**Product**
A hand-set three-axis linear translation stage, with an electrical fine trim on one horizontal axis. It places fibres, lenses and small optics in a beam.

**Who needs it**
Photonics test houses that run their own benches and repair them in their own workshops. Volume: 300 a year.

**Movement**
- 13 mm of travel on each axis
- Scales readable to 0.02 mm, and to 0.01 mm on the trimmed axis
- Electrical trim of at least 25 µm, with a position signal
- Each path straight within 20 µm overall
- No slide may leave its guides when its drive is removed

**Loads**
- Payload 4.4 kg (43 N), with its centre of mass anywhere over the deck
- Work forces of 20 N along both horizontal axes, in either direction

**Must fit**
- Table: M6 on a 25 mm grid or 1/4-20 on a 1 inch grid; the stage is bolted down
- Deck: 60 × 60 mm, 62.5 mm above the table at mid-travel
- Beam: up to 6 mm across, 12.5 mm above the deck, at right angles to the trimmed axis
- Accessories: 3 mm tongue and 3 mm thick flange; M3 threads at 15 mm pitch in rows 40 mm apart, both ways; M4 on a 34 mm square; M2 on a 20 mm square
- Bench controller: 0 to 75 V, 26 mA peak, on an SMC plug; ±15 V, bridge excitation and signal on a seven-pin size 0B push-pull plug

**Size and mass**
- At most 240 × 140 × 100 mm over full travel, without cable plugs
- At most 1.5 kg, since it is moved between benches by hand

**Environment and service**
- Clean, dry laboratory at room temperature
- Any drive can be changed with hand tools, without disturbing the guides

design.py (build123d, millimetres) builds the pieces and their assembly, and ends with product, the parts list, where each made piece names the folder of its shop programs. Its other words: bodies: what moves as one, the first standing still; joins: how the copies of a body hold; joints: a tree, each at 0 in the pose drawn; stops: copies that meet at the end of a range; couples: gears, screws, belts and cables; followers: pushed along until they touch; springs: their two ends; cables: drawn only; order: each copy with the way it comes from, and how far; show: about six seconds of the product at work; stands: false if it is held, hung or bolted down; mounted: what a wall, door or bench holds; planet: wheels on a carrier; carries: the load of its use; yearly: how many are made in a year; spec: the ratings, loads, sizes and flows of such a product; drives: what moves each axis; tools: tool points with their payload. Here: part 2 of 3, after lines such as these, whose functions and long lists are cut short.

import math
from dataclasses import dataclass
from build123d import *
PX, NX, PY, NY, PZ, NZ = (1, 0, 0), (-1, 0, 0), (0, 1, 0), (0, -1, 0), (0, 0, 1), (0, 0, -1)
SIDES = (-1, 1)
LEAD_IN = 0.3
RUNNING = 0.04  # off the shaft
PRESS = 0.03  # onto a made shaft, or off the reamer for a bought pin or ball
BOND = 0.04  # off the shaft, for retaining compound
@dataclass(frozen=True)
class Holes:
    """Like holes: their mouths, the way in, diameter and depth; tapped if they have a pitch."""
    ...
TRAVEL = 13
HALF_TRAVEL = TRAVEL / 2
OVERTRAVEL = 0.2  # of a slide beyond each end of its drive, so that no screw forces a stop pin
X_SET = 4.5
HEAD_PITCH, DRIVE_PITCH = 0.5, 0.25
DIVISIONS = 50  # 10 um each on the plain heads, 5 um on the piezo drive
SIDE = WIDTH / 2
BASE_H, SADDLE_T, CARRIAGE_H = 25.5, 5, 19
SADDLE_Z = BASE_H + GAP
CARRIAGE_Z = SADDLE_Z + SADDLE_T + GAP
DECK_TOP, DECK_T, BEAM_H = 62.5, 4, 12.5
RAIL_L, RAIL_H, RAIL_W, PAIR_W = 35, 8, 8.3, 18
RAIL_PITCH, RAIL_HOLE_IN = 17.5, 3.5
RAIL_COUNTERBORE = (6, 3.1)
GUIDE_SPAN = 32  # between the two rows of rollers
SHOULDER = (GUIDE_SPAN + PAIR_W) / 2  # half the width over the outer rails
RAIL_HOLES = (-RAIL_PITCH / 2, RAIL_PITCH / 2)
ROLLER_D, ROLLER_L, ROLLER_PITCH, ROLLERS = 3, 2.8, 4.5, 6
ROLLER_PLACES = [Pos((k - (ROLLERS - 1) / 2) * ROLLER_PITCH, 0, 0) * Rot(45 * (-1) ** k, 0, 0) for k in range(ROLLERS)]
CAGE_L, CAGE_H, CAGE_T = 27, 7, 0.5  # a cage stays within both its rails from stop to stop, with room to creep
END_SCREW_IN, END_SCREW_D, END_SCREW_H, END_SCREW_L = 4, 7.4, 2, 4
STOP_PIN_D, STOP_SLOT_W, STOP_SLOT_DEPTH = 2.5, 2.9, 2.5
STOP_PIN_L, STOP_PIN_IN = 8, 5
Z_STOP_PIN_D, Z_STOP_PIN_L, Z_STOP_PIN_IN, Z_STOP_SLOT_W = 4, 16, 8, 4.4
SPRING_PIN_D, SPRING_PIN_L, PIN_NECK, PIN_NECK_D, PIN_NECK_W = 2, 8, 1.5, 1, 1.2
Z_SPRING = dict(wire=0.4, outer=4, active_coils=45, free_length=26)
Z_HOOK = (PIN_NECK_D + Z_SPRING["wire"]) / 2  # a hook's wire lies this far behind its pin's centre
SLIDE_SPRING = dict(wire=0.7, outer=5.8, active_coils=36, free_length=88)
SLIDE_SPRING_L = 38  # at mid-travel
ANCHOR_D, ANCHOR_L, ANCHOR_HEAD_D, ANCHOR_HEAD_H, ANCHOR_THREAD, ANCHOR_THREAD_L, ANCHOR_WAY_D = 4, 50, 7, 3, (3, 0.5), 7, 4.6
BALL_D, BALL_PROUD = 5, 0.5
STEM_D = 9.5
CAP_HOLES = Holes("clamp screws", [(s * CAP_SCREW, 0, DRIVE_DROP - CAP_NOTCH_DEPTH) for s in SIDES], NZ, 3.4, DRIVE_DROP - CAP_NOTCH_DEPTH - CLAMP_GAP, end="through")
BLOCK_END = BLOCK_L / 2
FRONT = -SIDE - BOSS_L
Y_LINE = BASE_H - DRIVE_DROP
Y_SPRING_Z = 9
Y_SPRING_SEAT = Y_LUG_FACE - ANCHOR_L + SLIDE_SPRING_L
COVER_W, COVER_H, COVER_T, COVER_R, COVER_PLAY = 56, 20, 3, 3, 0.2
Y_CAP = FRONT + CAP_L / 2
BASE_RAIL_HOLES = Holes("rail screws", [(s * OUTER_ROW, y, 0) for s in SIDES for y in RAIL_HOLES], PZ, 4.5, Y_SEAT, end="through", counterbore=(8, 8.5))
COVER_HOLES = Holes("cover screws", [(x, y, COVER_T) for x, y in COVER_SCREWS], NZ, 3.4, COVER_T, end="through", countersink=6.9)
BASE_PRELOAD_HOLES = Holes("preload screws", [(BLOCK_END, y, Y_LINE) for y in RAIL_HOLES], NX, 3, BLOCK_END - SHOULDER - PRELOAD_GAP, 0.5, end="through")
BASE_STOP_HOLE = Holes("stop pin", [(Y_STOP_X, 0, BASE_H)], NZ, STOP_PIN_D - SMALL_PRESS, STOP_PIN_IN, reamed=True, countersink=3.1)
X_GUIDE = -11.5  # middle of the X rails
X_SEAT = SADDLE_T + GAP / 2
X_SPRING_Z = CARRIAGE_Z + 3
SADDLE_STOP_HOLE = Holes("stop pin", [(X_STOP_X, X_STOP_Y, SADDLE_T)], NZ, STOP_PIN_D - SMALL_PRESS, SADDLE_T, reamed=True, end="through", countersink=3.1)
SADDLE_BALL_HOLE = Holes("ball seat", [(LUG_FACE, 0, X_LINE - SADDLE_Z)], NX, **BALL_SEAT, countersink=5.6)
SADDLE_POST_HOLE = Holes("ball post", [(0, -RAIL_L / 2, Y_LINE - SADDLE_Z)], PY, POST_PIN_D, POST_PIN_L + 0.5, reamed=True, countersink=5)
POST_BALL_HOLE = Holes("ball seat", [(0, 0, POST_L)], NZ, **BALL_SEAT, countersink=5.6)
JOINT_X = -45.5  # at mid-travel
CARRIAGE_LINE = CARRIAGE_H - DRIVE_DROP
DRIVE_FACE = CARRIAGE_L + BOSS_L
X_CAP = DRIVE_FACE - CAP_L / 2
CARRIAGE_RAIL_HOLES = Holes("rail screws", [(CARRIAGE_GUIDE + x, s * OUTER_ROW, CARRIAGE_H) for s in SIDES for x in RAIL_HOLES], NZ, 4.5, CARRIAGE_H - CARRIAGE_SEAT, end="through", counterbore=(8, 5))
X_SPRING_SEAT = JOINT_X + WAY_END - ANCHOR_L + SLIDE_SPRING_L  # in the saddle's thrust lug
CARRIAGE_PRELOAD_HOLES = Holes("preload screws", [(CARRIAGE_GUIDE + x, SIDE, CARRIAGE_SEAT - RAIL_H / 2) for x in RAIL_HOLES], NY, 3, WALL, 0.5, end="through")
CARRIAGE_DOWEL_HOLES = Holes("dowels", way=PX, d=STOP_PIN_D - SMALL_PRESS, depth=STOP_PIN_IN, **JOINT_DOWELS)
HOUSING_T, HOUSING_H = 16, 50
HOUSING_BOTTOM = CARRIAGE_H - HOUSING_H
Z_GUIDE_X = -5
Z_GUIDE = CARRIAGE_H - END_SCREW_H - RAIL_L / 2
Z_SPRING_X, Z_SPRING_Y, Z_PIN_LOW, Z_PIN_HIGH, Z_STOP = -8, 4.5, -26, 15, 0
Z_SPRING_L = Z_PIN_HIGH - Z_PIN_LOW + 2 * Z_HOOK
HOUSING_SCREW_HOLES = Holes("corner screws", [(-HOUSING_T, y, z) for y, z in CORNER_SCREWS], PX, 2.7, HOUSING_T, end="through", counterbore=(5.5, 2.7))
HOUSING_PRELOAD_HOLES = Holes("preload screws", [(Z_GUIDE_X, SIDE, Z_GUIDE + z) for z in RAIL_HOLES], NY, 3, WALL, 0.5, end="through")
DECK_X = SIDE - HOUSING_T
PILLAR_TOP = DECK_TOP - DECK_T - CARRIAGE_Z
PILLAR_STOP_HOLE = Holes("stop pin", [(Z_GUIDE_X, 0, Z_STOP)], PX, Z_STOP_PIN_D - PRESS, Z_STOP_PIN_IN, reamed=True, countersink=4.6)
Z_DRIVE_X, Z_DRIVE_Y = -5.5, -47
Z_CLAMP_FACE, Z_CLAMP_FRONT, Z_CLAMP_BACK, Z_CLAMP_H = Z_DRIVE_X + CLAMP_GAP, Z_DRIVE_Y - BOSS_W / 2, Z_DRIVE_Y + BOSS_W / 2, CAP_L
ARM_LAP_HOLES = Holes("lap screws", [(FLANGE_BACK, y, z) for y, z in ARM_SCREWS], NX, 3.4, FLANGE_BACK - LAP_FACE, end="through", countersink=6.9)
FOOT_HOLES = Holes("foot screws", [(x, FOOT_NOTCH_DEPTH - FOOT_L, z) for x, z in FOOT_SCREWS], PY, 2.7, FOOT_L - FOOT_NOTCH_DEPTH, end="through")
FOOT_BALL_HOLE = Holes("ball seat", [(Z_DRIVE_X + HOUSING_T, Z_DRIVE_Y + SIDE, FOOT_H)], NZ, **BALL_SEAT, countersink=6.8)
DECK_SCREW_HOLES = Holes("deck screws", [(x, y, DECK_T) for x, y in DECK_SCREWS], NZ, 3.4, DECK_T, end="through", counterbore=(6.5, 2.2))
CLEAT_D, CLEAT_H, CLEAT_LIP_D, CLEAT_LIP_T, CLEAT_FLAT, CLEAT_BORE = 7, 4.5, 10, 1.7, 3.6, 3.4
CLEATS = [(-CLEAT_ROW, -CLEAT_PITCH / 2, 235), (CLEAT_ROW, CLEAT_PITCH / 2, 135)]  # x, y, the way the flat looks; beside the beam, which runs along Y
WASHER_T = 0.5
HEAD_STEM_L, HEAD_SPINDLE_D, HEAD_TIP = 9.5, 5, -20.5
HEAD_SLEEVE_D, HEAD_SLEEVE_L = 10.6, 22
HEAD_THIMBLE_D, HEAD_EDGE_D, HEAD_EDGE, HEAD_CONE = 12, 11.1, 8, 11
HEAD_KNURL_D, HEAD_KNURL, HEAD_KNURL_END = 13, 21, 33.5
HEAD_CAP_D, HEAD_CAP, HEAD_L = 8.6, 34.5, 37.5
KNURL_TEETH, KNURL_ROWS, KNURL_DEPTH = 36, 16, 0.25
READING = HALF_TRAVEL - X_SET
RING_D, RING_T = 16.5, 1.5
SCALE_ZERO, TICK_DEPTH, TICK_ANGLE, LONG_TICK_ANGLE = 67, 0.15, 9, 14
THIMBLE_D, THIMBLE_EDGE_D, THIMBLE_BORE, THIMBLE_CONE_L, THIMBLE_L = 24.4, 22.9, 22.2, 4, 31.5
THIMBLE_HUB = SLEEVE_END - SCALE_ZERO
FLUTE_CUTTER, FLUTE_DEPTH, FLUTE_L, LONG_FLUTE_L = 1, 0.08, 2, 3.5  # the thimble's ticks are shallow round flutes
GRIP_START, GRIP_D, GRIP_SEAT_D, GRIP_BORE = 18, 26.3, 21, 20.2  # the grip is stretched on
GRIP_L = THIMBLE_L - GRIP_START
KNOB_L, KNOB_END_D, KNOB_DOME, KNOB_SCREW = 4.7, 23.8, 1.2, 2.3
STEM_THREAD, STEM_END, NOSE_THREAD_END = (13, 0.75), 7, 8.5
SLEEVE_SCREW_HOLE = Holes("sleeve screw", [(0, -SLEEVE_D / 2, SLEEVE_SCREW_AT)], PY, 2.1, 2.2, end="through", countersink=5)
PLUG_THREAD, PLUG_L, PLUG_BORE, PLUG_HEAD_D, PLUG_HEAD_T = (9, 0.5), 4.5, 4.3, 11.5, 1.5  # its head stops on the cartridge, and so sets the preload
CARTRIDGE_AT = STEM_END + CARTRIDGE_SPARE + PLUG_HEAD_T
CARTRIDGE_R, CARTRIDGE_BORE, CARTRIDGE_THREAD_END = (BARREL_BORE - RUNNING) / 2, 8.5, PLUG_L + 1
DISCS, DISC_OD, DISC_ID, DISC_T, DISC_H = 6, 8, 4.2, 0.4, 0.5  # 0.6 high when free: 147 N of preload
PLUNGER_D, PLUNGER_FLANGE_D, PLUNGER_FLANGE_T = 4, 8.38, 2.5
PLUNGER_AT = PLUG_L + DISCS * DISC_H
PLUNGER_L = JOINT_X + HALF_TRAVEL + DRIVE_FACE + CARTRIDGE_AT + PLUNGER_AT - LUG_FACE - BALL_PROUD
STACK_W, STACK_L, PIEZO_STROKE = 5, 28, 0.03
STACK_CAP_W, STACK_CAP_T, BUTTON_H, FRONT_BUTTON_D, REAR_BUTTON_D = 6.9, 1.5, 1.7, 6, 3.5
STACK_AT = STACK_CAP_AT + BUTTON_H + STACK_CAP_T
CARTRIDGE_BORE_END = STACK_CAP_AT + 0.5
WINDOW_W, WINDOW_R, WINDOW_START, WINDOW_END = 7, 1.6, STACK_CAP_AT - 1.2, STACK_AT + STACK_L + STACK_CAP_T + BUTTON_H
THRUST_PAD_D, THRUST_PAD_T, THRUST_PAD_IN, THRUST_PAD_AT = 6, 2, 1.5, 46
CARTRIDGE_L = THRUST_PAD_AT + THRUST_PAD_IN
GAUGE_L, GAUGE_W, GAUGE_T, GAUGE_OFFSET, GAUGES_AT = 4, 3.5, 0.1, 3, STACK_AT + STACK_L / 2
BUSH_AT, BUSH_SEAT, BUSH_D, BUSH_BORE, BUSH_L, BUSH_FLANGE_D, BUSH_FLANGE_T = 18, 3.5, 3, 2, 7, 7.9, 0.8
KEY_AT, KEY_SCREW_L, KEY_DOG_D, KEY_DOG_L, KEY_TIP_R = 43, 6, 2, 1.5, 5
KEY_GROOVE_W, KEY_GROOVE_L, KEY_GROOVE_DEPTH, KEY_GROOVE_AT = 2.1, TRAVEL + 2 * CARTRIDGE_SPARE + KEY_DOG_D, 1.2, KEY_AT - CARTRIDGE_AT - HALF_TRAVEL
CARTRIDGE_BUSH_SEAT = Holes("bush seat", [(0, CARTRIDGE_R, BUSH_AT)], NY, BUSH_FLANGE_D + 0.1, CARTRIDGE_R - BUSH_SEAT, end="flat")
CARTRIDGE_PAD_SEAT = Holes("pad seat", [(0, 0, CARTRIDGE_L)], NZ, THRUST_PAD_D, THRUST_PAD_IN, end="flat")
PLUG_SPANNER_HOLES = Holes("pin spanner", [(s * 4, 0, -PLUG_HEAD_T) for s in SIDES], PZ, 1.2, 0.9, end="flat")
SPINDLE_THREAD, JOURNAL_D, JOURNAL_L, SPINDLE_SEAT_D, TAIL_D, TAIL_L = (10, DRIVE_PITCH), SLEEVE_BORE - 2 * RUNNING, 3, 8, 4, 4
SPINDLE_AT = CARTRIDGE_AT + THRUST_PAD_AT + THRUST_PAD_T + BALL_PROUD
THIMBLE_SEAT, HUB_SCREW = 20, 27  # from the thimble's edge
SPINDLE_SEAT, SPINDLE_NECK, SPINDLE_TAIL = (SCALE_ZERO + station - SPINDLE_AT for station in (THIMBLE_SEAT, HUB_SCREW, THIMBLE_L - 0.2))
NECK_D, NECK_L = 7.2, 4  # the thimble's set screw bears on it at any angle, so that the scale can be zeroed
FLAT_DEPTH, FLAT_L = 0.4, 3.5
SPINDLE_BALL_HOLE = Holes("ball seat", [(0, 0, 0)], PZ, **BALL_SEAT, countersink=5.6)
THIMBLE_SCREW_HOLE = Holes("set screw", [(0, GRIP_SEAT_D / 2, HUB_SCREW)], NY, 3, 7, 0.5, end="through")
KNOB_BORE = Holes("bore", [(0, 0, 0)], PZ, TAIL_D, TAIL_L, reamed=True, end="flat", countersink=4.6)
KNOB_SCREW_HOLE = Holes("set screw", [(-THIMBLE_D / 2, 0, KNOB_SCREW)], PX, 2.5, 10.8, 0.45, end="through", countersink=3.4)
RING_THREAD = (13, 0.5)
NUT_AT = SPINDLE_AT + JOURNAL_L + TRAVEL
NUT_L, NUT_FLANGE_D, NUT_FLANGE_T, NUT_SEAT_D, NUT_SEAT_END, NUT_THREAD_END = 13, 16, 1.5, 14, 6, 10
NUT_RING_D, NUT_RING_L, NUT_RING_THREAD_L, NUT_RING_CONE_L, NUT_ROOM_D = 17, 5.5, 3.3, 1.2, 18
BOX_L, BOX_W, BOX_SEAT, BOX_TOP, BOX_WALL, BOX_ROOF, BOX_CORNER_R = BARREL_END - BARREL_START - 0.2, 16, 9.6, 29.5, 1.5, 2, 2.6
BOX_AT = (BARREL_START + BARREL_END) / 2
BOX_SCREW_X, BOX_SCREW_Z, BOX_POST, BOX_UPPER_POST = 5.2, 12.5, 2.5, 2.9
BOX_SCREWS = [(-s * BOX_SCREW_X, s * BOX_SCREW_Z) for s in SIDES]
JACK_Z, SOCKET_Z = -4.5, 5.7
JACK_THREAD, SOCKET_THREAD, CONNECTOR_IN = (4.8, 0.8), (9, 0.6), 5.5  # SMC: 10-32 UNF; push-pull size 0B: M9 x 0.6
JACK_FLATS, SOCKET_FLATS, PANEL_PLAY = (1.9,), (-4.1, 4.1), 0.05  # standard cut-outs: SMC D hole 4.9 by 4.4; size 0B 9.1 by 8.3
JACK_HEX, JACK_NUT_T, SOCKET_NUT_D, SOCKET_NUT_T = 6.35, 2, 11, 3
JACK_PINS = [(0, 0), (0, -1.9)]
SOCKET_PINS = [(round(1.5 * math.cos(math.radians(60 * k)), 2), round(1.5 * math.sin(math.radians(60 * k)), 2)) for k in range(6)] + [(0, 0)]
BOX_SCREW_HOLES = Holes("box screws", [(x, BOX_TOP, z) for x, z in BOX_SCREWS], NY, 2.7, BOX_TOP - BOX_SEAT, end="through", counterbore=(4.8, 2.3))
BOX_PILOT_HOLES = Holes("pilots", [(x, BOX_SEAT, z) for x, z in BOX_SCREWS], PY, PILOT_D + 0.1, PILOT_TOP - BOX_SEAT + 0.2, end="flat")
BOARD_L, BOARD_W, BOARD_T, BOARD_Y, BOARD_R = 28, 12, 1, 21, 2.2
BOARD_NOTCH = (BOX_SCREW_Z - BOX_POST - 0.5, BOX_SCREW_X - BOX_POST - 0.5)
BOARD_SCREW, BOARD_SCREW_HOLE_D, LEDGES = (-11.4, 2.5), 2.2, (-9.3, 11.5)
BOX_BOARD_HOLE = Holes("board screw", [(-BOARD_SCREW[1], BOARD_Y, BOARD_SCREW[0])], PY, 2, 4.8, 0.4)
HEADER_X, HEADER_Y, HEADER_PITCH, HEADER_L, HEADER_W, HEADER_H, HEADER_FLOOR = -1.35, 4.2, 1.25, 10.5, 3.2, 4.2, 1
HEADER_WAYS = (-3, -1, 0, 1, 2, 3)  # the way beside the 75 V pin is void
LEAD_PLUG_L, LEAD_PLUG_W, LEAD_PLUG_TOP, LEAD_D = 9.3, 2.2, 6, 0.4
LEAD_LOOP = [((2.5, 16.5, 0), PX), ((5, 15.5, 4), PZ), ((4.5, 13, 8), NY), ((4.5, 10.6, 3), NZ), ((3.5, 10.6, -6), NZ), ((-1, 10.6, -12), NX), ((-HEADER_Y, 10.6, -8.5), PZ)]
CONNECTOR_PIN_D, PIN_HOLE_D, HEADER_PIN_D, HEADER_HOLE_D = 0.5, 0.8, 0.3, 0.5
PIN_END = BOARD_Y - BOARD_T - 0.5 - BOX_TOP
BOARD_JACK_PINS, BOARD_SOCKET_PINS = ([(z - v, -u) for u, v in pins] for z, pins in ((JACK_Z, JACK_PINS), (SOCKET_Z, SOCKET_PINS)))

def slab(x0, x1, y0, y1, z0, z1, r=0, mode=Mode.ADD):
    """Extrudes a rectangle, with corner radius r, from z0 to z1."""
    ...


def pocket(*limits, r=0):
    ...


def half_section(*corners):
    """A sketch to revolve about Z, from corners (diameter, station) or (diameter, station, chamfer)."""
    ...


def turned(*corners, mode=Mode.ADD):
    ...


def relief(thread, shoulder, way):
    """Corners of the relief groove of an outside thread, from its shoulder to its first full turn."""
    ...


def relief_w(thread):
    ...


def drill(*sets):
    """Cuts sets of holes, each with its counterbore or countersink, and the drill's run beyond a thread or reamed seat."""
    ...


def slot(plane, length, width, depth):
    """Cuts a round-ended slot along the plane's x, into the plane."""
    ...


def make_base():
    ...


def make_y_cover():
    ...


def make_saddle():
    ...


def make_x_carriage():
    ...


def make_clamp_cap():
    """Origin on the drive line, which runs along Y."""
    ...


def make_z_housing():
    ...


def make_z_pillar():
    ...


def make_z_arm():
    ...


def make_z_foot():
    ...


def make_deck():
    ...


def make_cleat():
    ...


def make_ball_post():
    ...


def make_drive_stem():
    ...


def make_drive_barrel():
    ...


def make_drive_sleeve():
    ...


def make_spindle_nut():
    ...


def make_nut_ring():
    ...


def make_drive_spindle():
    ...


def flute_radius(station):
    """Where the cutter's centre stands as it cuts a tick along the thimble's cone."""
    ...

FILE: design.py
def make_thimble():
    with BuildPart() as thimble:
        turned((THIMBLE_BORE, 0), (THIMBLE_EDGE_D, 0), (THIMBLE_D, THIMBLE_CONE_L), (THIMBLE_D, GRIP_START), (GRIP_SEAT_D, GRIP_START), (GRIP_SEAT_D, THIMBLE_L, 0.5),
               (SPINDLE_SEAT_D, THIMBLE_L), (SPINDLE_SEAT_D, THIMBLE_SEAT, LEAD_IN), (NUT_ROOM_D, THIMBLE_SEAT), (NUT_ROOM_D, THIMBLE_HUB), (THIMBLE_BORE, THIMBLE_HUB))
        for k in range(5):
            length = FLUTE_L if k else LONG_FLUTE_L
            with BuildSketch(mode=Mode.PRIVATE) as cutter:
                with Locations((flute_radius(0), 0)):
                    Circle(FLUTE_CUTTER / 2)
            run = Vector(flute_radius(length) - flute_radius(0), 0, length)
            flute = extrude(cutter.sketch, run.length, dir=run.normalized(), mode=Mode.PRIVATE)
            with PolarLocations(0, DIVISIONS // 5, start_angle=k * 360 / DIVISIONS):
                add(flute, mode=Mode.SUBTRACT)
        drill(THIMBLE_SCREW_HOLE)
    return thimble.part


def make_grip():
    with BuildPart() as grip:
        with BuildSketch(Plane.XZ):
            with BuildLine():
                crown = ThreePointArc((THIMBLE_D / 2, 0), (GRIP_D / 2, GRIP_L / 2), (THIMBLE_D / 2, GRIP_L))
                Polyline(crown @ 1, (GRIP_BORE / 2, GRIP_L), (GRIP_BORE / 2, 0), crown @ 0)
            make_face()
        revolve(axis=Axis.Z)
    return grip.part


def make_end_knob():
    rim = KNOB_END_D / 2
    with BuildPart() as knob:
        with BuildSketch(Plane.XZ):
            with BuildLine():
                dome = TangentArc((0, KNOB_L + KNOB_DOME), (rim, KNOB_L), tangent=(1, 0))
                Polyline(dome @ 1, (THIMBLE_D / 2, 0), (0, 0), dome @ 0)
            make_face()
        revolve(axis=Axis.Z)
        drill(KNOB_BORE, KNOB_SCREW_HOLE)
    return knob.part


def make_cartridge():
    d, thread, half = 2 * CARTRIDGE_R, CARTRIDGE_THREAD_END, WINDOW_W / 2
    with BuildPart() as cartridge:
        turned((PLUG_THREAD[0], 0), (d, 0, LEAD_IN), (d, CARTRIDGE_L, LEAD_IN), (0, CARTRIDGE_L), (0, CARTRIDGE_BORE_END),
               (CARTRIDGE_BORE, CARTRIDGE_BORE_END), (CARTRIDGE_BORE, thread), (PLUG_THREAD[0], thread))
        with BuildSketch(Plane.XZ.offset(half)):
            with Locations((-half, WINDOW_START)):
                RectangleRounded(WINDOW_W, WINDOW_END - WINDOW_START, WINDOW_R, align=Align.MIN)
        extrude(amount=-d, mode=Mode.SUBTRACT)
        slot(Plane((0, -CARTRIDGE_R, KEY_GROOVE_AT), x_dir=PZ, z_dir=NY), KEY_GROOVE_L, KEY_GROOVE_W, KEY_GROOVE_DEPTH)
        drill(CARTRIDGE_BUSH_SEAT, CARTRIDGE_PAD_SEAT)
    return cartridge.part


def make_thrust_pad():
    d = THRUST_PAD_D - BOND
    with BuildPart() as pad:
        turned((0, 0), (d, 0, LEAD_IN), (d, THRUST_PAD_T, LEAD_IN), (0, THRUST_PAD_T))
    return pad.part


def make_preload_plug():
    with BuildPart() as plug:
        turned((PLUG_BORE, -PLUG_HEAD_T), (PLUG_HEAD_D, -PLUG_HEAD_T, LEAD_IN), (PLUG_HEAD_D, 0), *relief(PLUG_THREAD, 0, 1), (PLUG_THREAD[0], PLUG_L, 0.4), (PLUG_BORE, PLUG_L, LEAD_IN))
        drill(PLUG_SPANNER_HOLES)
    return plug.part


def make_plunger():
    d = PLUNGER_D - RUNNING
    with BuildPart() as plunger:
        turned((0, -PLUNGER_L), (d, -PLUNGER_L, 0.2), (d, 0), (PLUNGER_D + PRESS, 0), (PLUNGER_D + PRESS, PLUNGER_FLANGE_T, 0.2), (0, PLUNGER_FLANGE_T))
    return plunger.part


def make_plunger_collar():
    with BuildPart() as collar:
        turned((PLUNGER_D, 0), (PLUNGER_FLANGE_D, 0), (PLUNGER_FLANGE_D, PLUNGER_FLANGE_T, 0.2), (PLUNGER_D, PLUNGER_FLANGE_T, 0.2))
    return collar.part


def box_room(start, end, post):
    """The room in the box between two stations, round screw posts of this radius."""
    with BuildSketch(Plane.XZ) as room:
        with Locations((0, start)):
            Rectangle(BOX_W - 2 * BOX_WALL, end - start, align=(Align.CENTER, Align.MIN))
        with Locations(*BOX_SCREWS):
            Circle(post, mode=Mode.SUBTRACT)
        fillet([v for v in room.vertices() if abs(v.X) > BOX_SCREW_X or not start + 0.01 < v.Y < end - 0.01], BOX_CORNER_R)
    return room.sketch


def flatted(thread, flats, play=0):
    """The section of a connector's threaded body, or with play its cut-out; flats: where they lie along X."""
    d = thread[0]
    with BuildSketch() as section:
        Circle(d / 2 + play)
        with Locations(*[(x + math.copysign(d / 2 + play, x), 0) for x in flats]):
            Rectangle(d, d, mode=Mode.SUBTRACT)
    return section.sketch


def on_panel(station):
    return Plane((0, BOX_TOP, station), x_dir=PX, z_dir=PY)


def make_connector_box():
    with BuildPart() as box:
        slab(-BOX_W / 2, BOX_W / 2, BOX_SEAT, BOX_TOP, -BOX_L / 2, BOX_L / 2)
        # The room inside, with a ledge for each end of the board
        extrude(box_room(BOX_WALL - BOX_L / 2, BOX_L / 2 - BOX_WALL, BOX_POST), BOARD_Y, dir=PY, mode=Mode.SUBTRACT)
        extrude(box_room(*LEDGES, BOX_UPPER_POST), BOX_TOP - BOX_ROOF, dir=PY, mode=Mode.SUBTRACT)
        for station, thread, flats in ((JACK_Z, JACK_THREAD, JACK_FLATS), (SOCKET_Z, SOCKET_THREAD, SOCKET_FLATS)):
            extrude(on_panel(station) * flatted(thread, flats, PANEL_PLAY), BOX_ROOF, dir=NY, mode=Mode.SUBTRACT)
        drill(BOX_SCREW_HOLES, BOX_PILOT_HOLES, BOX_BOARD_HOLE)
    return box.part


def header_pins():
    return [(HEADER_X + way * HEADER_PITCH, HEADER_Y) for way in HEADER_WAYS]


def make_board():
    with BuildPart() as board:
        with BuildSketch() as outline:
            Rectangle(BOARD_L, BOARD_W)
            with Locations(*[(s * BOARD_L / 2, s * BOARD_W / 2) for s in SIDES]):
                Rectangle(BOARD_L - 2 * BOARD_NOTCH[0], BOARD_W - 2 * BOARD_NOTCH[1], mode=Mode.SUBTRACT)
            fillet([v for v in outline.vertices() if abs(v.X) > BOX_SCREW_Z or abs(v.Y) > BOX_SCREW_X], BOARD_R)
            fillet([v for v in outline.vertices() if math.dist((abs(v.X), abs(v.Y)), BOARD_NOTCH) < 0.01], 0.5)
            with Locations(*BOARD_JACK_PINS, *BOARD_SOCKET_PINS):
                Circle(PIN_HOLE_D / 2, mode=Mode.SUBTRACT)
            with Locations(*header_pins()):
                Circle(HEADER_HOLE_D / 2, mode=Mode.SUBTRACT)
            with Locations(BOARD_SCREW):
                Circle(BOARD_SCREW_HOLE_D / 2, mode=Mode.SUBTRACT)
        extrude(amount=BOARD_T)
    return board.part


def coil(spring, length):
    with BuildPart() as tube:
        with BuildSketch():
            Circle(spring["outer"] / 2)
            Circle(spring["outer"] / 2 - spring["wire"], mode=Mode.SUBTRACT)
        extrude(amount=length)
    return tube.part


def make_y_spring():
    return coil(SLIDE_SPRING, SLIDE_SPRING_L)


def make_x_spring():
    return coil(SLIDE_SPRING, SLIDE_SPRING_L - X_SET)


def make_z_spring():
    return coil(Z_SPRING, Z_SPRING_L)


# Bought parts

RAIL_FIXING_HOLES = Holes("fixing", [(x, RAIL_HOLE_IN - PAIR_W / 2, RAIL_H / 2) for x in RAIL_HOLES], NZ, 4, RAIL_H, 0.7, end="through", counterbore=RAIL_COUNTERBORE)
RAIL_END_HOLES = [Holes("end screw", [(s * RAIL_L / 2, END_SCREW_IN - PAIR_W / 2, 0)], (-s, 0, 0), 3, END_SCREW_L + 0.8, 0.5, end="flat") for s in SIDES]


def make_rail():
    """Origin on the rollers' centre line; it lies on its face at -Z."""
    apex = ROLLER_D / math.sqrt(2)
    with BuildPart() as rail:
        with BuildSketch(Plane.YZ) as section:
            with Locations((-PAIR_W / 2, 0)):
                Rectangle(RAIL_W, RAIL_H, align=(Align.MIN, Align.CENTER))
            chamfer(section.vertices(), LEAD_IN)
            Rectangle(ROLLER_D, ROLLER_D, rotation=45, mode=Mode.SUBTRACT)
            with Locations((-apex, 0)):
                SlotOverall(1, 0.6, mode=Mode.SUBTRACT)
        extrude(amount=RAIL_L / 2, both=True)
        drill(RAIL_FIXING_HOLES, *RAIL_END_HOLES)
    return rail.part


def make_roller():
    with BuildPart() as roller:
        Cylinder(ROLLER_D / 2, ROLLER_L)
    return roller.part


def make_cage():
    with BuildPart() as cage:
        with BuildSketch(Plane.XZ) as strip:
            Rectangle(CAGE_L, CAGE_H)
            chamfer(strip.vertices(), 0.8)
        extrude(amount=CAGE_T / 2, both=True)
        with Locations(*ROLLER_PLACES):
            Cylinder(ROLLER_D / 2 + RUNNING, ROLLER_L + 2 * RUNNING, mode=Mode.SUBTRACT)
    return cage.part


def make_end_screw():
    with BuildPart() as screw:
        turned((0, -END_SCREW_L), (3, -END_SCREW_L, LEAD_IN), (3, 0), (END_SCREW_D, 0), (END_SCREW_D, END_SCREW_H), (0, END_SCREW_H))
        fillet(screw.edges().sort_by(Axis.Z)[-1], 0.8)
        pocket(-END_SCREW_D, END_SCREW_D, -0.4, 0.4, END_SCREW_H / 2, END_SCREW_H)
    return screw.part


def hex_socket(top, across, depth):
    with BuildSketch(Plane.XY.offset(top)) as socket:
        RegularPolygon(across / 2, 6, major_radius=False)
    extrude(socket.sketch, -depth, mode=Mode.SUBTRACT)


def make_cap_screw(d, length):
    head, key = {2: (3.8, 1.5), 2.5: (4.5, 2), 3: (5.5, 2.5), 4: (7, 3)}[d]
    with BuildPart() as screw:
        turned((0, -length), (d, -length, 0.12 * d), (d, 0), (head, 0), (head, d, 0.1 * d), (0, d))
        hex_socket(d, key, 0.55 * d)
    return screw.part


def make_button_screw(length):
    with BuildPart() as screw:
        with BuildSketch(Plane.XZ):
            with BuildLine():
                dome = RadiusArc((1.2, 1.65), (2.85, 0.25), 2.6)
                Polyline(dome @ 1, (2.85, 0), (1.5, 0), (1.5, LEAD_IN - length), (1.5 - LEAD_IN, -length), (0, -length), (0, 1.65), dome @ 0)
            make_face()
        revolve(axis=Axis.Z)
        hex_socket(1.65, 2, 1)
    return screw.part


def make_countersunk_screw(d, length):
    with BuildPart() as screw:
        turned((0, -length), (d, -length, 0.1 * d), (d, -0.62 * d), (2.24 * d, 0), (0, 0))
        hex_socket(0, {2: 1.3, 3: 2}[d], 0.44 * d)
    return screw.part


def make_set_screw(d, length):
    with BuildPart() as screw:
        turned((0, -length), (d, -length, 0.12 * d), (d, 0, 0.08 * d), (0, 0))
        hex_socket(0, d / 2, 2)
    return screw.part


def make_key_screw():
    """A set screw with a dog point; origin at its tip."""
    with BuildPart() as screw:
        turned((0, 0), (KEY_DOG_D, 0), (KEY_DOG_D, KEY_DOG_L), (3, KEY_DOG_L, LEAD_IN), (3, KEY_SCREW_L, 0.2), (0, KEY_SCREW_L))
        hex_socket(KEY_SCREW_L, 1.5, 2)
    return screw.part


def make_anchor():
    """A shoulder screw; origin under its head."""
    tip = -ANCHOR_L - ANCHOR_THREAD_L
    with BuildPart() as anchor:
        turned((0, tip), (ANCHOR_THREAD[0], tip, 0.4), (ANCHOR_THREAD[0], -ANCHOR_L), (ANCHOR_D, -ANCHOR_L), (ANCHOR_D, 0), (ANCHOR_HEAD_D, 0), (ANCHOR_HEAD_D, ANCHOR_HEAD_H, 0.5), (0, ANCHOR_HEAD_H))
        hex_socket(ANCHOR_HEAD_H, 2.5, 2)
    return anchor.part


def make_washer():
    with BuildPart() as washer:
        turned((3.2, 0), (7, 0), (7, WASHER_T), (3.2, WASHER_T))
    return washer.part


def make_pin(d, length):
    with BuildPart() as pin:
        turned((0, 0), (d, 0, d / 10), (d, length, d / 10), (0, length))
    return pin.part


def make_spring_pin():
    """Origin in the middle of its neck; the shank points to -Z."""
    d, half = SPRING_PIN_D, PIN_NECK_W / 2
    with BuildPart() as pin:
        turned((0, PIN_NECK - SPRING_PIN_L), (d, PIN_NECK - SPRING_PIN_L, 0.2), (d, -half), (PIN_NECK_D, -half), (PIN_NECK_D, half), (d, half), (d, PIN_NECK, 0.2), (0, PIN_NECK))
    return pin.part


def make_ball(d):
    with BuildPart() as ball:
        Sphere(d / 2)
    return ball.part


def make_head_sleeve():
    with BuildPart() as sleeve:
        turned((HEAD_SPINDLE_D, -HEAD_STEM_L), (STEM_D, -HEAD_STEM_L, 0.4), (STEM_D, 0), (HEAD_SLEEVE_D, 0), (HEAD_SLEEVE_D, HEAD_SLEEVE_L), (HEAD_SPINDLE_D, HEAD_SLEEVE_L))
        # The index line looks toward +X
        pocket(HEAD_SLEEVE_D / 2 - 0.12, HEAD_SLEEVE_D, -0.1, 0.1, HEAD_EDGE - HALF_TRAVEL, HEAD_EDGE + HALF_TRAVEL)
        with BuildSketch(Plane.XZ, mode=Mode.PRIVATE) as marks:
            with Locations((HEAD_SLEEVE_D / 2, HEAD_EDGE)):
                with GridLocations(0, 1, 1, TRAVEL + 1):
                    Rectangle(0.2, 0.2)
        revolve(marks.sketch.rotate(Axis.Z, -20), Axis.Z, 20, mode=Mode.SUBTRACT)
        revolve(marks.sketch.moved(Pos(0, 0, 0.5)), Axis.Z, 16, mode=Mode.SUBTRACT)
    return sleeve.part


def make_head_spindle():
    bore, floor = HEAD_SLEEVE_D + 0.2, HEAD_SLEEVE_L + HALF_TRAVEL
    with BuildPart() as spindle:
        # Diamond knurl: crests and roots change places from row to row
        for row in range(KNURL_ROWS + 1):
            with BuildSketch(Plane.XY.offset(HEAD_KNURL + (HEAD_KNURL_END - HEAD_KNURL) * row / KNURL_ROWS)):
                Polygon(*[Vector(HEAD_KNURL_D / 2 - KNURL_DEPTH * ((k + row) % 2), 0).rotate(Axis.Z, 180 * k / KNURL_TEETH) for k in range(2 * KNURL_TEETH)], align=None)
        loft(ruled=True)
        turned((0, HEAD_EDGE), (HEAD_EDGE_D, HEAD_EDGE), (HEAD_THIMBLE_D, HEAD_CONE), (HEAD_THIMBLE_D, HEAD_KNURL_END), (HEAD_THIMBLE_D + 0.4, HEAD_KNURL_END), (HEAD_EDGE_D, HEAD_CAP),
               (HEAD_CAP_D, HEAD_CAP), (HEAD_CAP_D, HEAD_L, LEAD_IN), (0, HEAD_L))
        turned((0, HEAD_EDGE), (bore, HEAD_EDGE), (bore, floor), (0, floor), mode=Mode.SUBTRACT)
        turned((0, HEAD_TIP), (HEAD_SPINDLE_D, HEAD_TIP, 0.2), (HEAD_SPINDLE_D, floor), (0, floor))
        tick = revolve(half_section((HEAD_EDGE_D - 0.16, HEAD_EDGE), (HEAD_KNURL_D, HEAD_EDGE), (HEAD_KNURL_D, HEAD_EDGE + 2), (HEAD_EDGE_D + 0.4, HEAD_EDGE + 2)), Axis.Z, 2, mode=Mode.PRIVATE)
        with PolarLocations(0, DIVISIONS, start_angle=-1):
            add(tick, mode=Mode.SUBTRACT)
        drill(Holes("spanner", [(HEAD_CAP_D / 2, 0, (HEAD_CAP + HEAD_L) / 2)], NX, 1.5, 1.5))
    return spindle.part


def make_disc_spring():
    with BuildPart() as disc:
        turned((DISC_OD, 0), (DISC_OD, DISC_T), (DISC_ID, DISC_H), (DISC_ID, DISC_H - DISC_T))
    return disc.part


def make_piezo_stack():
    with BuildPart() as stack:
        slab(-STACK_W / 2, STACK_W / 2, -STACK_W / 2, STACK_W / 2, 0, STACK_L)
        with Locations((0, 0, STACK_L)):
            add(make_stack_cap(REAR_BUTTON_D))
    return stack.part


def make_stack_cap(button_d):
    half, top = STACK_CAP_W / 2, STACK_CAP_T + BUTTON_H
    with BuildPart() as cap:
        slab(-half, half, -half, half, 0, STACK_CAP_T)
        turned((0, STACK_CAP_T), (button_d, STACK_CAP_T), (button_d, top, 0.2), (0, top))
    return cap.part


def make_lead_bush():
    with BuildPart() as bush:
        turned((BUSH_BORE, 0, 0.4), (BUSH_FLANGE_D, 0), (BUSH_FLANGE_D, BUSH_FLANGE_T), (BUSH_D, BUSH_FLANGE_T), (BUSH_D, BUSH_L), (BUSH_BORE, BUSH_L, 0.2))
    return bush.part


def make_strain_gauge():
    with BuildPart() as gauge:
        slab(-GAUGE_L / 2, GAUGE_L / 2, -GAUGE_W / 2, GAUGE_W / 2, 0, GAUGE_T)
    return gauge.part


def solder_pins(spots, d, z0, z1):
    with BuildSketch(Plane.XY.offset(z0)) as pins:
        with Locations(*spots):
            Circle(d / 2)
    extrude(pins.sketch, z1 - z0)


def make_coaxial_jack():
    """SMC bulkhead jack; origin on the panel."""
    with BuildPart() as jack:
        with BuildSketch():
            RegularPolygon(JACK_HEX / 2, 6, major_radius=False, rotation=-5)
        extrude(amount=1.7)
        extrude(flatted(JACK_THREAD, JACK_FLATS), CONNECTOR_IN, dir=NZ)
        turned((0, 0), (3.7, 0), (3.7, 2.4), (JACK_THREAD[0], 2.4, 0.4), (JACK_THREAD[0], 4.2, 0.4), (3.7, 4.2), (3.7, 7.5, 0.2),
               (2.1, 7.5), (2.1, 4.5), (0.5, 4.5), (0.5, 7), (0, 7))
        solder_pins(JACK_PINS, CONNECTOR_PIN_D, PIN_END, -CONNECTOR_IN)
    return jack.part


def make_gauge_socket():
    """Push-pull socket, size 0B, with a protruding shell; origin on the panel."""
    with BuildPart() as socket:
        extrude(flatted(SOCKET_THREAD, SOCKET_FLATS), CONNECTOR_IN, dir=NZ)
        turned((0, 0), (10, 0), (10, 1.5, 0.8), (7, 1.5), (7, 12, 0.2), (5.4, 12), (5.4, 5), (0, 5))
        solder_pins(SOCKET_PINS, CONNECTOR_PIN_D, PIN_END, -CONNECTOR_IN)
        drill(Holes("contacts", [(x, y, 5) for x, y in SOCKET_PINS], NZ, 0.6, 3))
        with Locations(Rot(0, 0, -10) * Pos(0, -3.5, 8.5)):
            Box(2, 0.8, 2.2, mode=Mode.SUBTRACT)  # the key's dent
    return socket.part


def make_jack_nut():
    with BuildPart() as nut:
        with BuildSketch():
            RegularPolygon(JACK_HEX / 2, 6, major_radius=False)
            Circle(JACK_THREAD[0] / 2, mode=Mode.SUBTRACT)
        extrude(amount=-JACK_NUT_T)
    return nut.part


def make_socket_nut():
    with BuildPart() as nut:
        turned((SOCKET_THREAD[0], -SOCKET_NUT_T), (SOCKET_NUT_D, -SOCKET_NUT_T), (SOCKET_NUT_D, 0), (SOCKET_THREAD[0], 0))
        pocket(-SOCKET_NUT_D, SOCKET_NUT_D, -0.75, 0.75, -SOCKET_NUT_T, 0.8 - SOCKET_NUT_T)  # for a tubular driver
    return nut.part


def make_lead_connector():
    """An upright shrouded header; origin on the board's face."""
    with BuildPart() as header:
        slab(-HEADER_L / 2, HEADER_L / 2, -HEADER_W / 2, HEADER_W / 2, 0, HEADER_H)
        add(make_lead_plug(LEAD_PLUG_W - PRESS), mode=Mode.SUBTRACT)
        solder_pins([(way * HEADER_PITCH, 0) for way in HEADER_WAYS], HEADER_PIN_D, -BOARD_T - 0.5, 0)
    return header.part


def make_lead_plug(width=LEAD_PLUG_W):
    with BuildPart() as plug:
        slab(-LEAD_PLUG_L / 2, LEAD_PLUG_L / 2, -width / 2, width / 2, HEADER_FLOOR, LEAD_PLUG_TOP)
        slab(-HEADER_PITCH, HEADER_PITCH, -HEADER_W / 2, 0, HEADER_FLOOR, LEAD_PLUG_TOP)  # its key
    return plug.part


# Places

def facing(point, way):
    return Plane(point, z_dir=way).location


def seated(holes, deeper=0):
    """Where screws sit in these holes: on the counterbore's floor, or on the face."""
    return [facing(Vector(p) + Vector(holes.way) * (holes.counterbore[1] + deeper), -Vector(holes.way)) for p in holes.at]


def point(place, *at):
    return [round(v, 3) for v in (place * Pos(*at)).position]


SADDLE = Pos(0, 0, SADDLE_Z)
CARRIAGE = Pos(JOINT_X + X_SET, 0, CARRIAGE_Z)
FOOT = CARRIAGE * Pos(-HOUSING_T, -SIDE, HOUSING_BOTTOM)
DECK = CARRIAGE * Pos(DECK_X, 0, PILLAR_TOP)
CAPS = [Pos(0, Y_CAP, Y_LINE), CARRIAGE * Pos(X_CAP, 0, CARRIAGE_LINE) * Rot(0, 0, 90), CARRIAGE * Plane((Z_DRIVE_X, Z_DRIVE_Y, -Z_CLAMP_H / 2), x_dir=PY, z_dir=NX).location]
COVER = Plane((0, SIDE - COVER_T, BASE_H), x_dir=NX, z_dir=PY).location
HEADS = [Plane((0, FRONT, Y_LINE), x_dir=PZ, z_dir=NY).location, CARRIAGE * Pos(Z_DRIVE_X, Z_DRIVE_Y, 0)]
POST = SADDLE * seated(SADDLE_POST_HOLE)[0]
CLEAT_PLACES = [DECK * Pos(x, y, DECK_T) * Rot(0, 0, turn) for x, y, turn in CLEATS]

# A guide's X runs along its slide, and its Z from the inner rails' seat to the outer rails'; Y, X and Z, with how far each is run out
GUIDES = [(Plane((0, 0, Y_LINE), x_dir=PY, z_dir=NZ).location, 0), (SADDLE * Pos(X_GUIDE, 0, X_SEAT + RAIL_H / 2), X_SET), (CARRIAGE * Plane((Z_GUIDE_X, 0, Z_GUIDE), x_dir=PZ, z_dir=NX).location, 0)]

ROWS = [Rot(0, 0, turn) * Pos(0, GUIDE_SPAN / 2, 0) for turn in (0, 180)]
RAILS = [guide * Pos(run * outer, 0, 0) * row * Rot(180 * outer, 0, 0) for guide, run in GUIDES for outer in (0, 1) for row in ROWS]
CAGES = [guide * Pos(run / 2, 0, 0) * row for guide, run in GUIDES for row in ROWS]

DRIVE = CARRIAGE * Plane((DRIVE_FACE, 0, CARRIAGE_LINE), x_dir=PY, z_dir=PX).location
CARTRIDGE = DRIVE * Pos(0, 0, CARTRIDGE_AT + READING)
SPINDLE = DRIVE * Pos(0, 0, SPINDLE_AT + READING)
THIMBLE = DRIVE * Pos(0, 0, SCALE_ZERO + READING)
KNOB = THIMBLE * Pos(0, 0, THIMBLE_L)
BOX = DRIVE * Pos(0, 0, BOX_AT)
JACK, SOCKET = (BOX * on_panel(z).location for z in (JACK_Z, SOCKET_Z))
BOARD = BOX * Plane((0, BOARD_Y, 0), x_dir=PZ, z_dir=NY).location
HEADER = BOARD * Pos(HEADER_X, HEADER_Y, BOARD_T)
UNDER_ROOF = Pos(0, 0, -BOX_ROOF)

Z_HOOKS = [[point(CARRIAGE, Z_SPRING_X, s * Z_SPRING_Y, z) for z in (Z_PIN_LOW, Z_PIN_HIGH)] for s in SIDES]
Y_SPRING_PLACE = facing((0, Y_SPRING_SEAT, Y_SPRING_Z), NY)
X_SPRING_PLACE = facing((X_SPRING_SEAT, 0, X_SPRING_Z), NX)
# A Z spring starts behind its pin, with its hooks square to it
Z_SPRING_PLACES = [Plane(tuple(low), x_dir=PY, z_dir=PZ).offset(-Z_HOOK).location for low, high in Z_HOOKS]
BALL_SUNK = BALL_D / 2 - BALL_PROUD

if __name__ == "__main__":
    rail, roller, cage, end_screw = make_rail(), make_roller(), make_cage(), make_end_screw()
    m25x20, m25x25, m3x8, m3x10, m4x12 = (make_cap_screw(*size) for size in ((2.5, 20), (2.5, 25), (3, 8), (3, 10), (4, 12)))
    deck_screw, arm_screw, cover_screw = make_button_screw(8), make_countersunk_screw(3, 6), make_countersunk_screw(3, 8)
    preload_screw, washer, anchor = make_set_screw(3, 5), make_washer(), make_anchor()
    m3x6_set, stop_pin, spring_pin, ball = make_set_screw(3, 6), make_pin(STOP_PIN_D, STOP_PIN_L), make_spring_pin(), make_ball(BALL_D)
    cap, cleat, z_spring, disc, gauge = make_clamp_cap(), make_cleat(), make_z_spring(), make_disc_spring(), make_strain_gauge()
    head_sleeve, head_spindle = make_head_sleeve(), make_head_spindle()
    assembly = Compound(children=[
        Location() * make_base(),  # Base-1
        COVER * make_y_cover(),  # Y cover-1
        *[COVER * spot * cover_screw for spot in seated(COVER_HOLES, 0.09)],  # Cover screw
        SADDLE * make_saddle(),  # Saddle-1
        CARRIAGE * make_x_carriage(),  # X carriage-1
        CARRIAGE * make_z_housing(),  # Z housing-1
        CARRIAGE * make_z_pillar(),  # Z pillar-1
        CARRIAGE * make_z_arm(),  # Z arm-1
        FOOT * make_z_foot(),  # Z foot-1
        DECK * make_deck(),  # Deck-1
        POST * make_ball_post(),  # Ball post-1
        *[place * cap for place in CAPS],  # Clamp cap
        *[place * cleat for place in CLEAT_PLACES],  # Cleat
        *[place * rail for place in RAILS],  # Rail
        *[place * seated(hole)[0] * Rot(0, 0, 60) * end_screw for place in RAILS for hole in RAIL_END_HOLES],  # End screw
        *[place * cage for place in CAGES],  # Cage
        *[place * spot * roller for place in CAGES for spot in ROLLER_PLACES],  # Roller
        *[place * spot * m3x10 for place in RAILS[0:2] + RAILS[4:6] for spot in seated(RAIL_FIXING_HOLES)],  # Inner rail screw
        *[place * spot * m3x8 for place in RAILS[8:] for spot in seated(RAIL_FIXING_HOLES)],  # Z rail screw
        *[spot * m4x12 for spot in seated(BASE_RAIL_HOLES)],  # Outer rail screw
        *[CARRIAGE * spot * m4x12 for spot in seated(CARRIAGE_RAIL_HOLES)],  # Outer rail screw
        *[spot * m3x6_set for spot in seated(BASE_PRELOAD_HOLES, BLOCK_END - SHOULDER - 6)],  # Y preload screw
        *[CARRIAGE * spot * preload_screw for spot in seated(CARRIAGE_PRELOAD_HOLES) + seated(HOUSING_PRELOAD_HOLES)],  # Preload screw
        *[CARRIAGE * spot * m25x20 for spot in seated(HOUSING_SCREW_HOLES)],  # Housing screw
        *[FOOT * spot * m25x25 for spot in seated(FOOT_HOLES)],  # Foot screw
        *[CARRIAGE * spot * arm_screw for spot in seated(ARM_LAP_HOLES, 0.09)],  # Arm screw
        *[place * spot * m3x10 for place in CAPS for spot in seated(CAP_HOLES)],  # Clamp screw
        *[DECK * spot * deck_screw for spot in seated(DECK_SCREW_HOLES)],  # Deck screw
        *[place * Pos(0, 0, CLEAT_H) * washer for place in CLEAT_PLACES],  # Cleat washer
        *[place * Pos(0, 0, CLEAT_H + WASHER_T) * m3x8 for place in CLEAT_PLACES],  # Cleat screw
        seated(BASE_STOP_HOLE, STOP_PIN_IN)[0] * stop_pin,  # Stop pin-1
        SADDLE * seated(SADDLE_STOP_HOLE, STOP_PIN_IN)[0] * stop_pin,  # Stop pin-2
        CARRIAGE * seated(PILLAR_STOP_HOLE, Z_STOP_PIN_IN)[0] * make_pin(Z_STOP_PIN_D, Z_STOP_PIN_L),  # Z stop pin-1
        *[CARRIAGE * spot * stop_pin for spot in seated(CARRIAGE_DOWEL_HOLES, STOP_PIN_IN)],  # Dowel
        *[facing(low, PX) * spring_pin for low, high in Z_HOOKS],  # Hook pin
        *[facing(high, NX) * spring_pin for low, high in Z_HOOKS],  # Hook pin
        Y_SPRING_PLACE * Pos(0, 0, SLIDE_SPRING_L) * anchor,  # Y anchor screw-1
        X_SPRING_PLACE * Pos(0, 0, SLIDE_SPRING_L - X_SET) * anchor,  # X anchor screw-1
        Y_SPRING_PLACE * make_y_spring(),  # Y spring-1
        X_SPRING_PLACE * make_x_spring(),  # X spring-1
        *[place * z_spring for place in Z_SPRING_PLACES],  # Z spring
        *[place * seated(hole, BALL_SUNK)[0] * ball for place, hole in ((POST, POST_BALL_HOLE), (SADDLE, SADDLE_BALL_HOLE), (FOOT, FOOT_BALL_HOLE), (SPINDLE, SPINDLE_BALL_HOLE))],  # Contact ball
        *[place * head_sleeve for place in HEADS],  # Micrometer sleeve
        *[place * head_spindle for place in HEADS],  # Micrometer spindle
        DRIVE * make_drive_stem(),  # Drive stem-1
        DRIVE * make_drive_barrel(),  # Drive barrel-1
        DRIVE * make_drive_sleeve(),  # Drive sleeve-1
        DRIVE * seated(SLEEVE_SCREW_HOLE, 0.26)[0] * make_countersunk_screw(2, 4),  # Sleeve screw-1
        DRIVE * Pos(0, 0, NUT_AT) * make_spindle_nut(),  # Spindle nut-1
        DRIVE * Pos(0, 0, NUT_AT + NUT_L - NUT_RING_L) * make_nut_ring(),  # Nut ring-1
        SPINDLE * make_drive_spindle(),  # Drive spindle-1
        THIMBLE * make_thimble(),  # Thimble-1
        THIMBLE * facing((0, NECK_D / 2 + 6, HUB_SCREW), PY) * m3x6_set,  # Thimble set screw-1
        THIMBLE * Pos(0, 0, GRIP_START) * make_grip(),  # Grip-1
        KNOB * make_end_knob(),  # End knob-1
        KNOB * facing((FLAT_DEPTH - TAIL_D / 2 - 10, 0, KNOB_SCREW), NX) * make_set_screw(2.5, 10),  # Knob set screw-1
        CARTRIDGE * make_cartridge(),  # Cartridge-1
        CARTRIDGE * Pos(0, 0, THRUST_PAD_AT) * make_thrust_pad(),  # Thrust pad-1
        DRIVE * facing((0, -KEY_TIP_R, KEY_AT), NY) * make_key_screw(),  # Key screw-1
        CARTRIDGE * facing((0, BUSH_SEAT, BUSH_AT), PY) * make_lead_bush(),  # Lead bush-1
        *[CARTRIDGE * Pos(0, 0, PLUG_L + (k + k % 2) * DISC_H) * Rot(180 * (k % 2), 0, 0) * disc for k in range(DISCS)],  # Disc spring
        CARTRIDGE * Pos(0, 0, PLUNGER_AT) * make_plunger(),  # Plunger-1
        CARTRIDGE * Pos(0, 0, PLUNGER_AT) * make_plunger_collar(),  # Plunger collar-1
        CARTRIDGE * Pos(0, 0, STACK_AT) * Rot(180, 0, 0) * make_stack_cap(FRONT_BUTTON_D),  # Stack cap-1
        CARTRIDGE * Pos(0, 0, STACK_AT) * make_piezo_stack(),  # Piezo stack-1
        *[CARTRIDGE * Plane((s * STACK_W / 2, 0, GAUGES_AT + e * GAUGE_OFFSET), x_dir=PZ if e == s else PY, z_dir=(s, 0, 0)).location * gauge for s in SIDES for e in SIDES],  # Strain gauge
        CARTRIDGE * make_preload_plug(),  # Preload plug-1
        BOX * make_connector_box(),  # Connector box-1
        *[BOX * spot * m25x20 for spot in seated(BOX_SCREW_HOLES)],  # Box screw
        JACK * make_coaxial_jack(),  # Coaxial jack-1
        JACK * UNDER_ROOF * make_jack_nut(),  # Jack nut-1
        SOCKET * make_gauge_socket(),  # Gauge socket-1
        SOCKET * UNDER_ROOF * make_socket_nut(),  # Socket nut-1
        BOARD * make_board(),  # Amplifier board-1
        BOARD * Pos(*BOARD_SCREW, BOARD_T) * make_cap_screw(2, 5),  # Board screw-1
        HEADER * make_lead_connector(),  # Lead connector-1
        HEADER * make_lead_plug(),  # Lead plug-1
    ])


# The product

def copies(name, first, last):
    return [f"{name}-{k}" for k in range(first, last + 1)]


def rails(first):
    """A pair of rails with their end screws."""
    return copies("Rail", first, first + 1) + copies("End screw", 2 * first - 1, 2 * first + 2)


def rollers(cage):
    return copies("Roller", ROLLERS * (cage - 1) + 1, ROLLERS * cage)


def rail_of(cage, moving):
    """The slide's rail, or the one under it, on which this cage runs; only X carries its outer rails along."""
    guide, row = divmod(cage - 1, 2)
    return f"Rail-{4 * guide + row + (3 if moving == (guide == 1) else 1)}"


def roller_joint(roller, spot, cage, k, guide):
    """A roller turns in its cage, forward as the cage runs forward."""
    place = Plane(CAGES[k - 1] * spot)
    to_fixed_rail = Plane(CAGES[k - 1]).y_dir * (-1 if guide == 1 else 1)
    axis = place.z_dir * math.copysign(1, place.z_dir.cross(Plane(GUIDES[guide][0]).x_dir).dot(to_fixed_rail))
    return {"name": roller.lower(), "type": "hinge", "on": cage, "moves": roller.lower(), "at": list(place.origin), "axis": list(axis)}


def thread(male, size, start, end):
    return {"male": male, "d": size[0], "pitch": size[1], "from": [0, 0, start], "to": [0, 0, end]}


def tapped(*sets):
    return [{"male": False, "d": h.d, "pitch": h.pitch, "from": list(Vector(p) + Vector(h.way) * h.counterbore[1]), "to": list(Vector(p) + Vector(h.way) * h.depth)} for h in sets for p in h.at]


def made(folder, material, finish, *threads):
    return {"folder": folder, "material": material, "finish": finish, **({"threads": list(threads)} if threads else {})}


def bought(name, material, finish, grams, **more):
    return {"bought": name, "material": material, "finish": finish, "grams": grams, **more}


def put(names, way=None, travel=30):
    return {"put": [names] if isinstance(names, str) else names, **({"from": list(way), "travel": travel} if way else {})}


def group(name, *steps):
    return {"group": name, "steps": list(steps)}


def end_screw_of(k, way):
    """The end screw of rail k at the end that looks this way."""
    return f"End screw-{2 * k - (Plane(RAILS[k - 1]).x_dir.dot(Vector(way)) < 0)}"


def rail_steps(first, way):
    """Each rail of a pair gets the end screw of its far end aside, and is laid on its seat."""
    far = -Vector(FEEDS[(first - 1) // 4])
    return [step for k in (first, first + 1) for step in (group(f"rail {k}", put(f"Rail-{k}"), put(end_screw_of(k, far), far, 8)), put(f"@rail {k}", way))]


def cage_steps(n):
    """With all four rails of guide n screwed on and the slide on setting shims, the cages are fed in endwise, and the near end screws shut them in."""
    return [*[put([f"Cage-{k}", *rollers(k)], FEEDS[n], 55) for k in (2 * n + 1, 2 * n + 2)], put([end_screw_of(4 * n + k, FEEDS[n]) for k in (1, 2, 3, 4)], FEEDS[n])]


def passing(body, place, at, way):
    """A cable's place and way, given in a piece's coordinates."""
    return [body, point(place, *at), [round(b - a, 3) for a, b in zip(point(place, 0, 0, 0), point(place, *way))]]


def lead(k, colour, side, station):
    """A lead from its pad on top of the stack (side 0) or on a gauge, up through the bush, and round the service loop to pin k of the plug."""
    across, along = 0.5 * side, 0.25 * (-1) ** (k + 1)
    if side:
        start = [((side * (PAD + GAUGE_T), 1, station), PY), ((side * (PAD - 0.4 + along), PAD + 0.4, station - 2.5), (-side * 0.6, 0, -0.8))]
    else:
        start = [((0, PAD, station), PZ if station < BUSH_AT else NZ)]
    bush = [((across, BUSH_SEAT + rise, BUSH_AT + along), PY) for rise in (BUSH_FLANGE_T, BUSH_L)]
    return {"d": LEAD_D, "finish": f"{colour} plastic", "through": [
        *[passing("cartridge", CARTRIDGE, at, way) for at, way in start + bush],
        *[passing("carriage", BOX * Pos(across, along, across + along), at, way) for at, way in LEAD_LOOP],
        passing("carriage", HEADER, (HEADER_WAYS[k] * HEADER_PITCH, 0, LEAD_PLUG_TOP), NZ)]}


def bridge_links(s):
    """The second pads of the two gauges on side s: one is wired along this face, the other round the stack to the far one."""
    x, z, under = s * (STACK_W / 2 + GAUGE_T + LINK_D / 2), s * GAUGE_PAD, -STACK_W / 2 - 0.8
    along = [((x, -1, z), (-s, 0, 0)), ((x, 0.7, -z), (-s, 0, 0))]
    around = [((x, -1, -z), NZ), ((x + s * 0.2, -STACK_W / 2, -z), NZ), ((0, under, -z - s * 0.4), (0, -s, 0)), ((-x - s * 0.2, -STACK_W / 2, -z - s * 0.8), PZ), ((-x, 0.7, -z - s * 0.3), PZ)]
    return [{"d": LINK_D, "finish": "copper", "through": [["cartridge", point(CARTRIDGE, u, v, GAUGES_AT + w), list(way)] for (u, v, w), way in run]} for run in (along, around)]


ALUMINIUM, STEEL, STAINLESS, BRASS, BRONZE = "aluminium 6061-T6", "steel C45", "stainless steel 303", "brass C360", "phosphor bronze"
BLACK_ANODISED, BLACKENED, SATIN = "black anodised", "blackened steel", "satin anodised aluminium"
MICROMETER = "micrometer head 0-13 mm, 0.01 mm divisions, 9.5 mm plain stem, flat carbide tip, 100 N thrust"
PIEZO = "piezo stack actuator 5 x 5 x 28 with square end caps, 75 V, 30 um, 1000 N blocked"
DOWEL_PIN = "hardened dowel pin 2.5 m6 x 8, steel, ISO 8734"
ROLLER_CAGE = "crossed roller cage R3 with 6 hardened rollers, ordered with its rails, 27 long at 4.5 pitch"
AXES = {"y": PY, "x": PX, "z": PZ}
FEEDS = (PY, NX, PZ)  # the open end of each guide
HEAD_TURN, DRIVE_TURN = 360 / HEAD_PITCH, 360 / DRIVE_PITCH  # degrees a millimetre
FULL = [-HALF_TRAVEL, HALF_TRAVEL]
X_RANGE = [READING - TRAVEL, READING]
SLIDES = [(axis, on, moves, [low - OVERTRAVEL, high + OVERTRAVEL])
          for axis, on, moves, (low, high) in (("y", "base", "saddle", FULL), ("x", "saddle", "carriage", X_RANGE), ("z", "carriage", "deck", FULL))]
CAGE_BODIES = [(f"{axis} cage {row}", 2 * n + row, n) for n, axis in enumerate(AXES) for row in (1, 2)]
ON_DRIVE = {"at": point(DRIVE, 0, 0, NUT_AT + NUT_L / 2), "axis": list(NX)}
PAD, GAUGE_PAD, LINK_D = STACK_W / 2 + LEAD_D / 2, GAUGE_OFFSET - 1, 0.15

product = {
    "name": "Three-axis crossed roller stage with a piezo-assisted drive",
    "yearly": 300,
    "pieces": {
        "Base": made("base", ALUMINIUM, BLACK_ANODISED),
        "Y cover": made("y_cover", "aluminium 5052-H32", BLACK_ANODISED),
        "Saddle": made("saddle", ALUMINIUM, BLACK_ANODISED),
        "X carriage": made("x_carriage", ALUMINIUM, BLACK_ANODISED),
        "Clamp cap": made("clamp_cap", ALUMINIUM, BLACK_ANODISED),
        "Deck": made("deck", ALUMINIUM, BLACK_ANODISED),
        "Z housing": made("z_housing", STEEL, BLACKENED),
        "Z pillar": made("z_pillar", STEEL, BLACKENED),
        "Z arm": made("z_arm", STEEL, BLACKENED),
        "Z foot": made("z_foot", STEEL, BLACKENED),
        "Cleat": made("cleat", STAINLESS, "stainless steel"),
        "Ball post": made("ball_post", STAINLESS, "stainless steel"),
        "Drive stem": made("drive_stem", BRASS, "brass", thread(True, STEM_THREAD, RING_T + relief_w(STEM_THREAD), STEM_END)),
        "Drive barrel": made("drive_barrel", ALUMINIUM, SATIN, thread(False, STEM_THREAD, RING_T, NOSE_THREAD_END)),
        "Drive sleeve": made("drive_sleeve", ALUMINIUM, SATIN),
        "Spindle nut": made("spindle_nut", BRONZE, "bronze", thread(False, SPINDLE_THREAD, 0, NUT_L), thread(True, RING_THREAD, NUT_SEAT_END + relief_w(RING_THREAD), NUT_THREAD_END)),
        "Nut ring": made("nut_ring", BRASS, "brass", thread(False, RING_THREAD, 0, NUT_RING_THREAD_L)),
        "Drive spindle": made("drive_spindle", STAINLESS, "stainless steel", thread(True, SPINDLE_THREAD, JOURNAL_L + relief_w(SPINDLE_THREAD), SPINDLE_SEAT)),
        "Thimble": made("thimble", ALUMINIUM, SATIN),
        "Grip": made("grip", "rubber NBR", "black rubber"),
        "End knob": made("end_knob", ALUMINIUM, SATIN),
        "Cartridge": made("cartridge", BRASS, "brass", thread(False, PLUG_THREAD, 0, CARTRIDGE_THREAD_END)),
        "Preload plug": made("preload_plug", "alloy steel 42CrMo4", "steel", thread(True, PLUG_THREAD, relief_w(PLUG_THREAD), PLUG_L)),
        "Thrust pad": made("thrust_pad", "bearing steel 100Cr6", "ground steel"),
        "Plunger": made("plunger", "bearing steel 100Cr6", "ground steel"),
        "Plunger collar": made("plunger_collar", "alloy steel 42CrMo4", "steel"),
        "Connector box": made("connector_box", ALUMINIUM, SATIN),
        "Amplifier board": made("amplifier_board", "FR4", "green plastic"),
        "Y spring": made("y_spring", "spring steel", "steel"),
        "X spring": made("x_spring", "spring steel", "steel"),
        "Z spring": made("z_spring", "spring steel", "steel"),
        "Rail": bought("crossed roller guide V rail, size 3, ordered 35 long with holes at 17.5, hardened to 60 HRC and ground", "bearing steel", "ground steel", 15, threads=tapped(RAIL_FIXING_HOLES, *RAIL_END_HOLES)),
        "End screw": bought("slotted end stop screw M3x4 for size 3 rails", "steel", "stainless steel", 0.8, threads=[thread(True, (3, 0.5), 0, -END_SCREW_L)]),
        "Cage": bought(ROLLER_CAGE, "brass", "brass", 0.6),
        "Roller": bought(ROLLER_CAGE, "bearing steel", "ground steel", 0.16),
        "Micrometer sleeve": bought(MICROMETER, "steel", "satin chrome", 12, threads=[thread(False, (HEAD_SPINDLE_D, HEAD_PITCH), HEAD_CONE, HEAD_SLEEVE_L)]),
        "Micrometer spindle": bought(MICROMETER, "steel", "satin chrome", 18, threads=[thread(True, (HEAD_SPINDLE_D, HEAD_PITCH), 0, HEAD_SLEEVE_L + HALF_TRAVEL)]),
        "Piezo stack": bought(PIEZO, "PZT ceramic", "green plastic", 6),
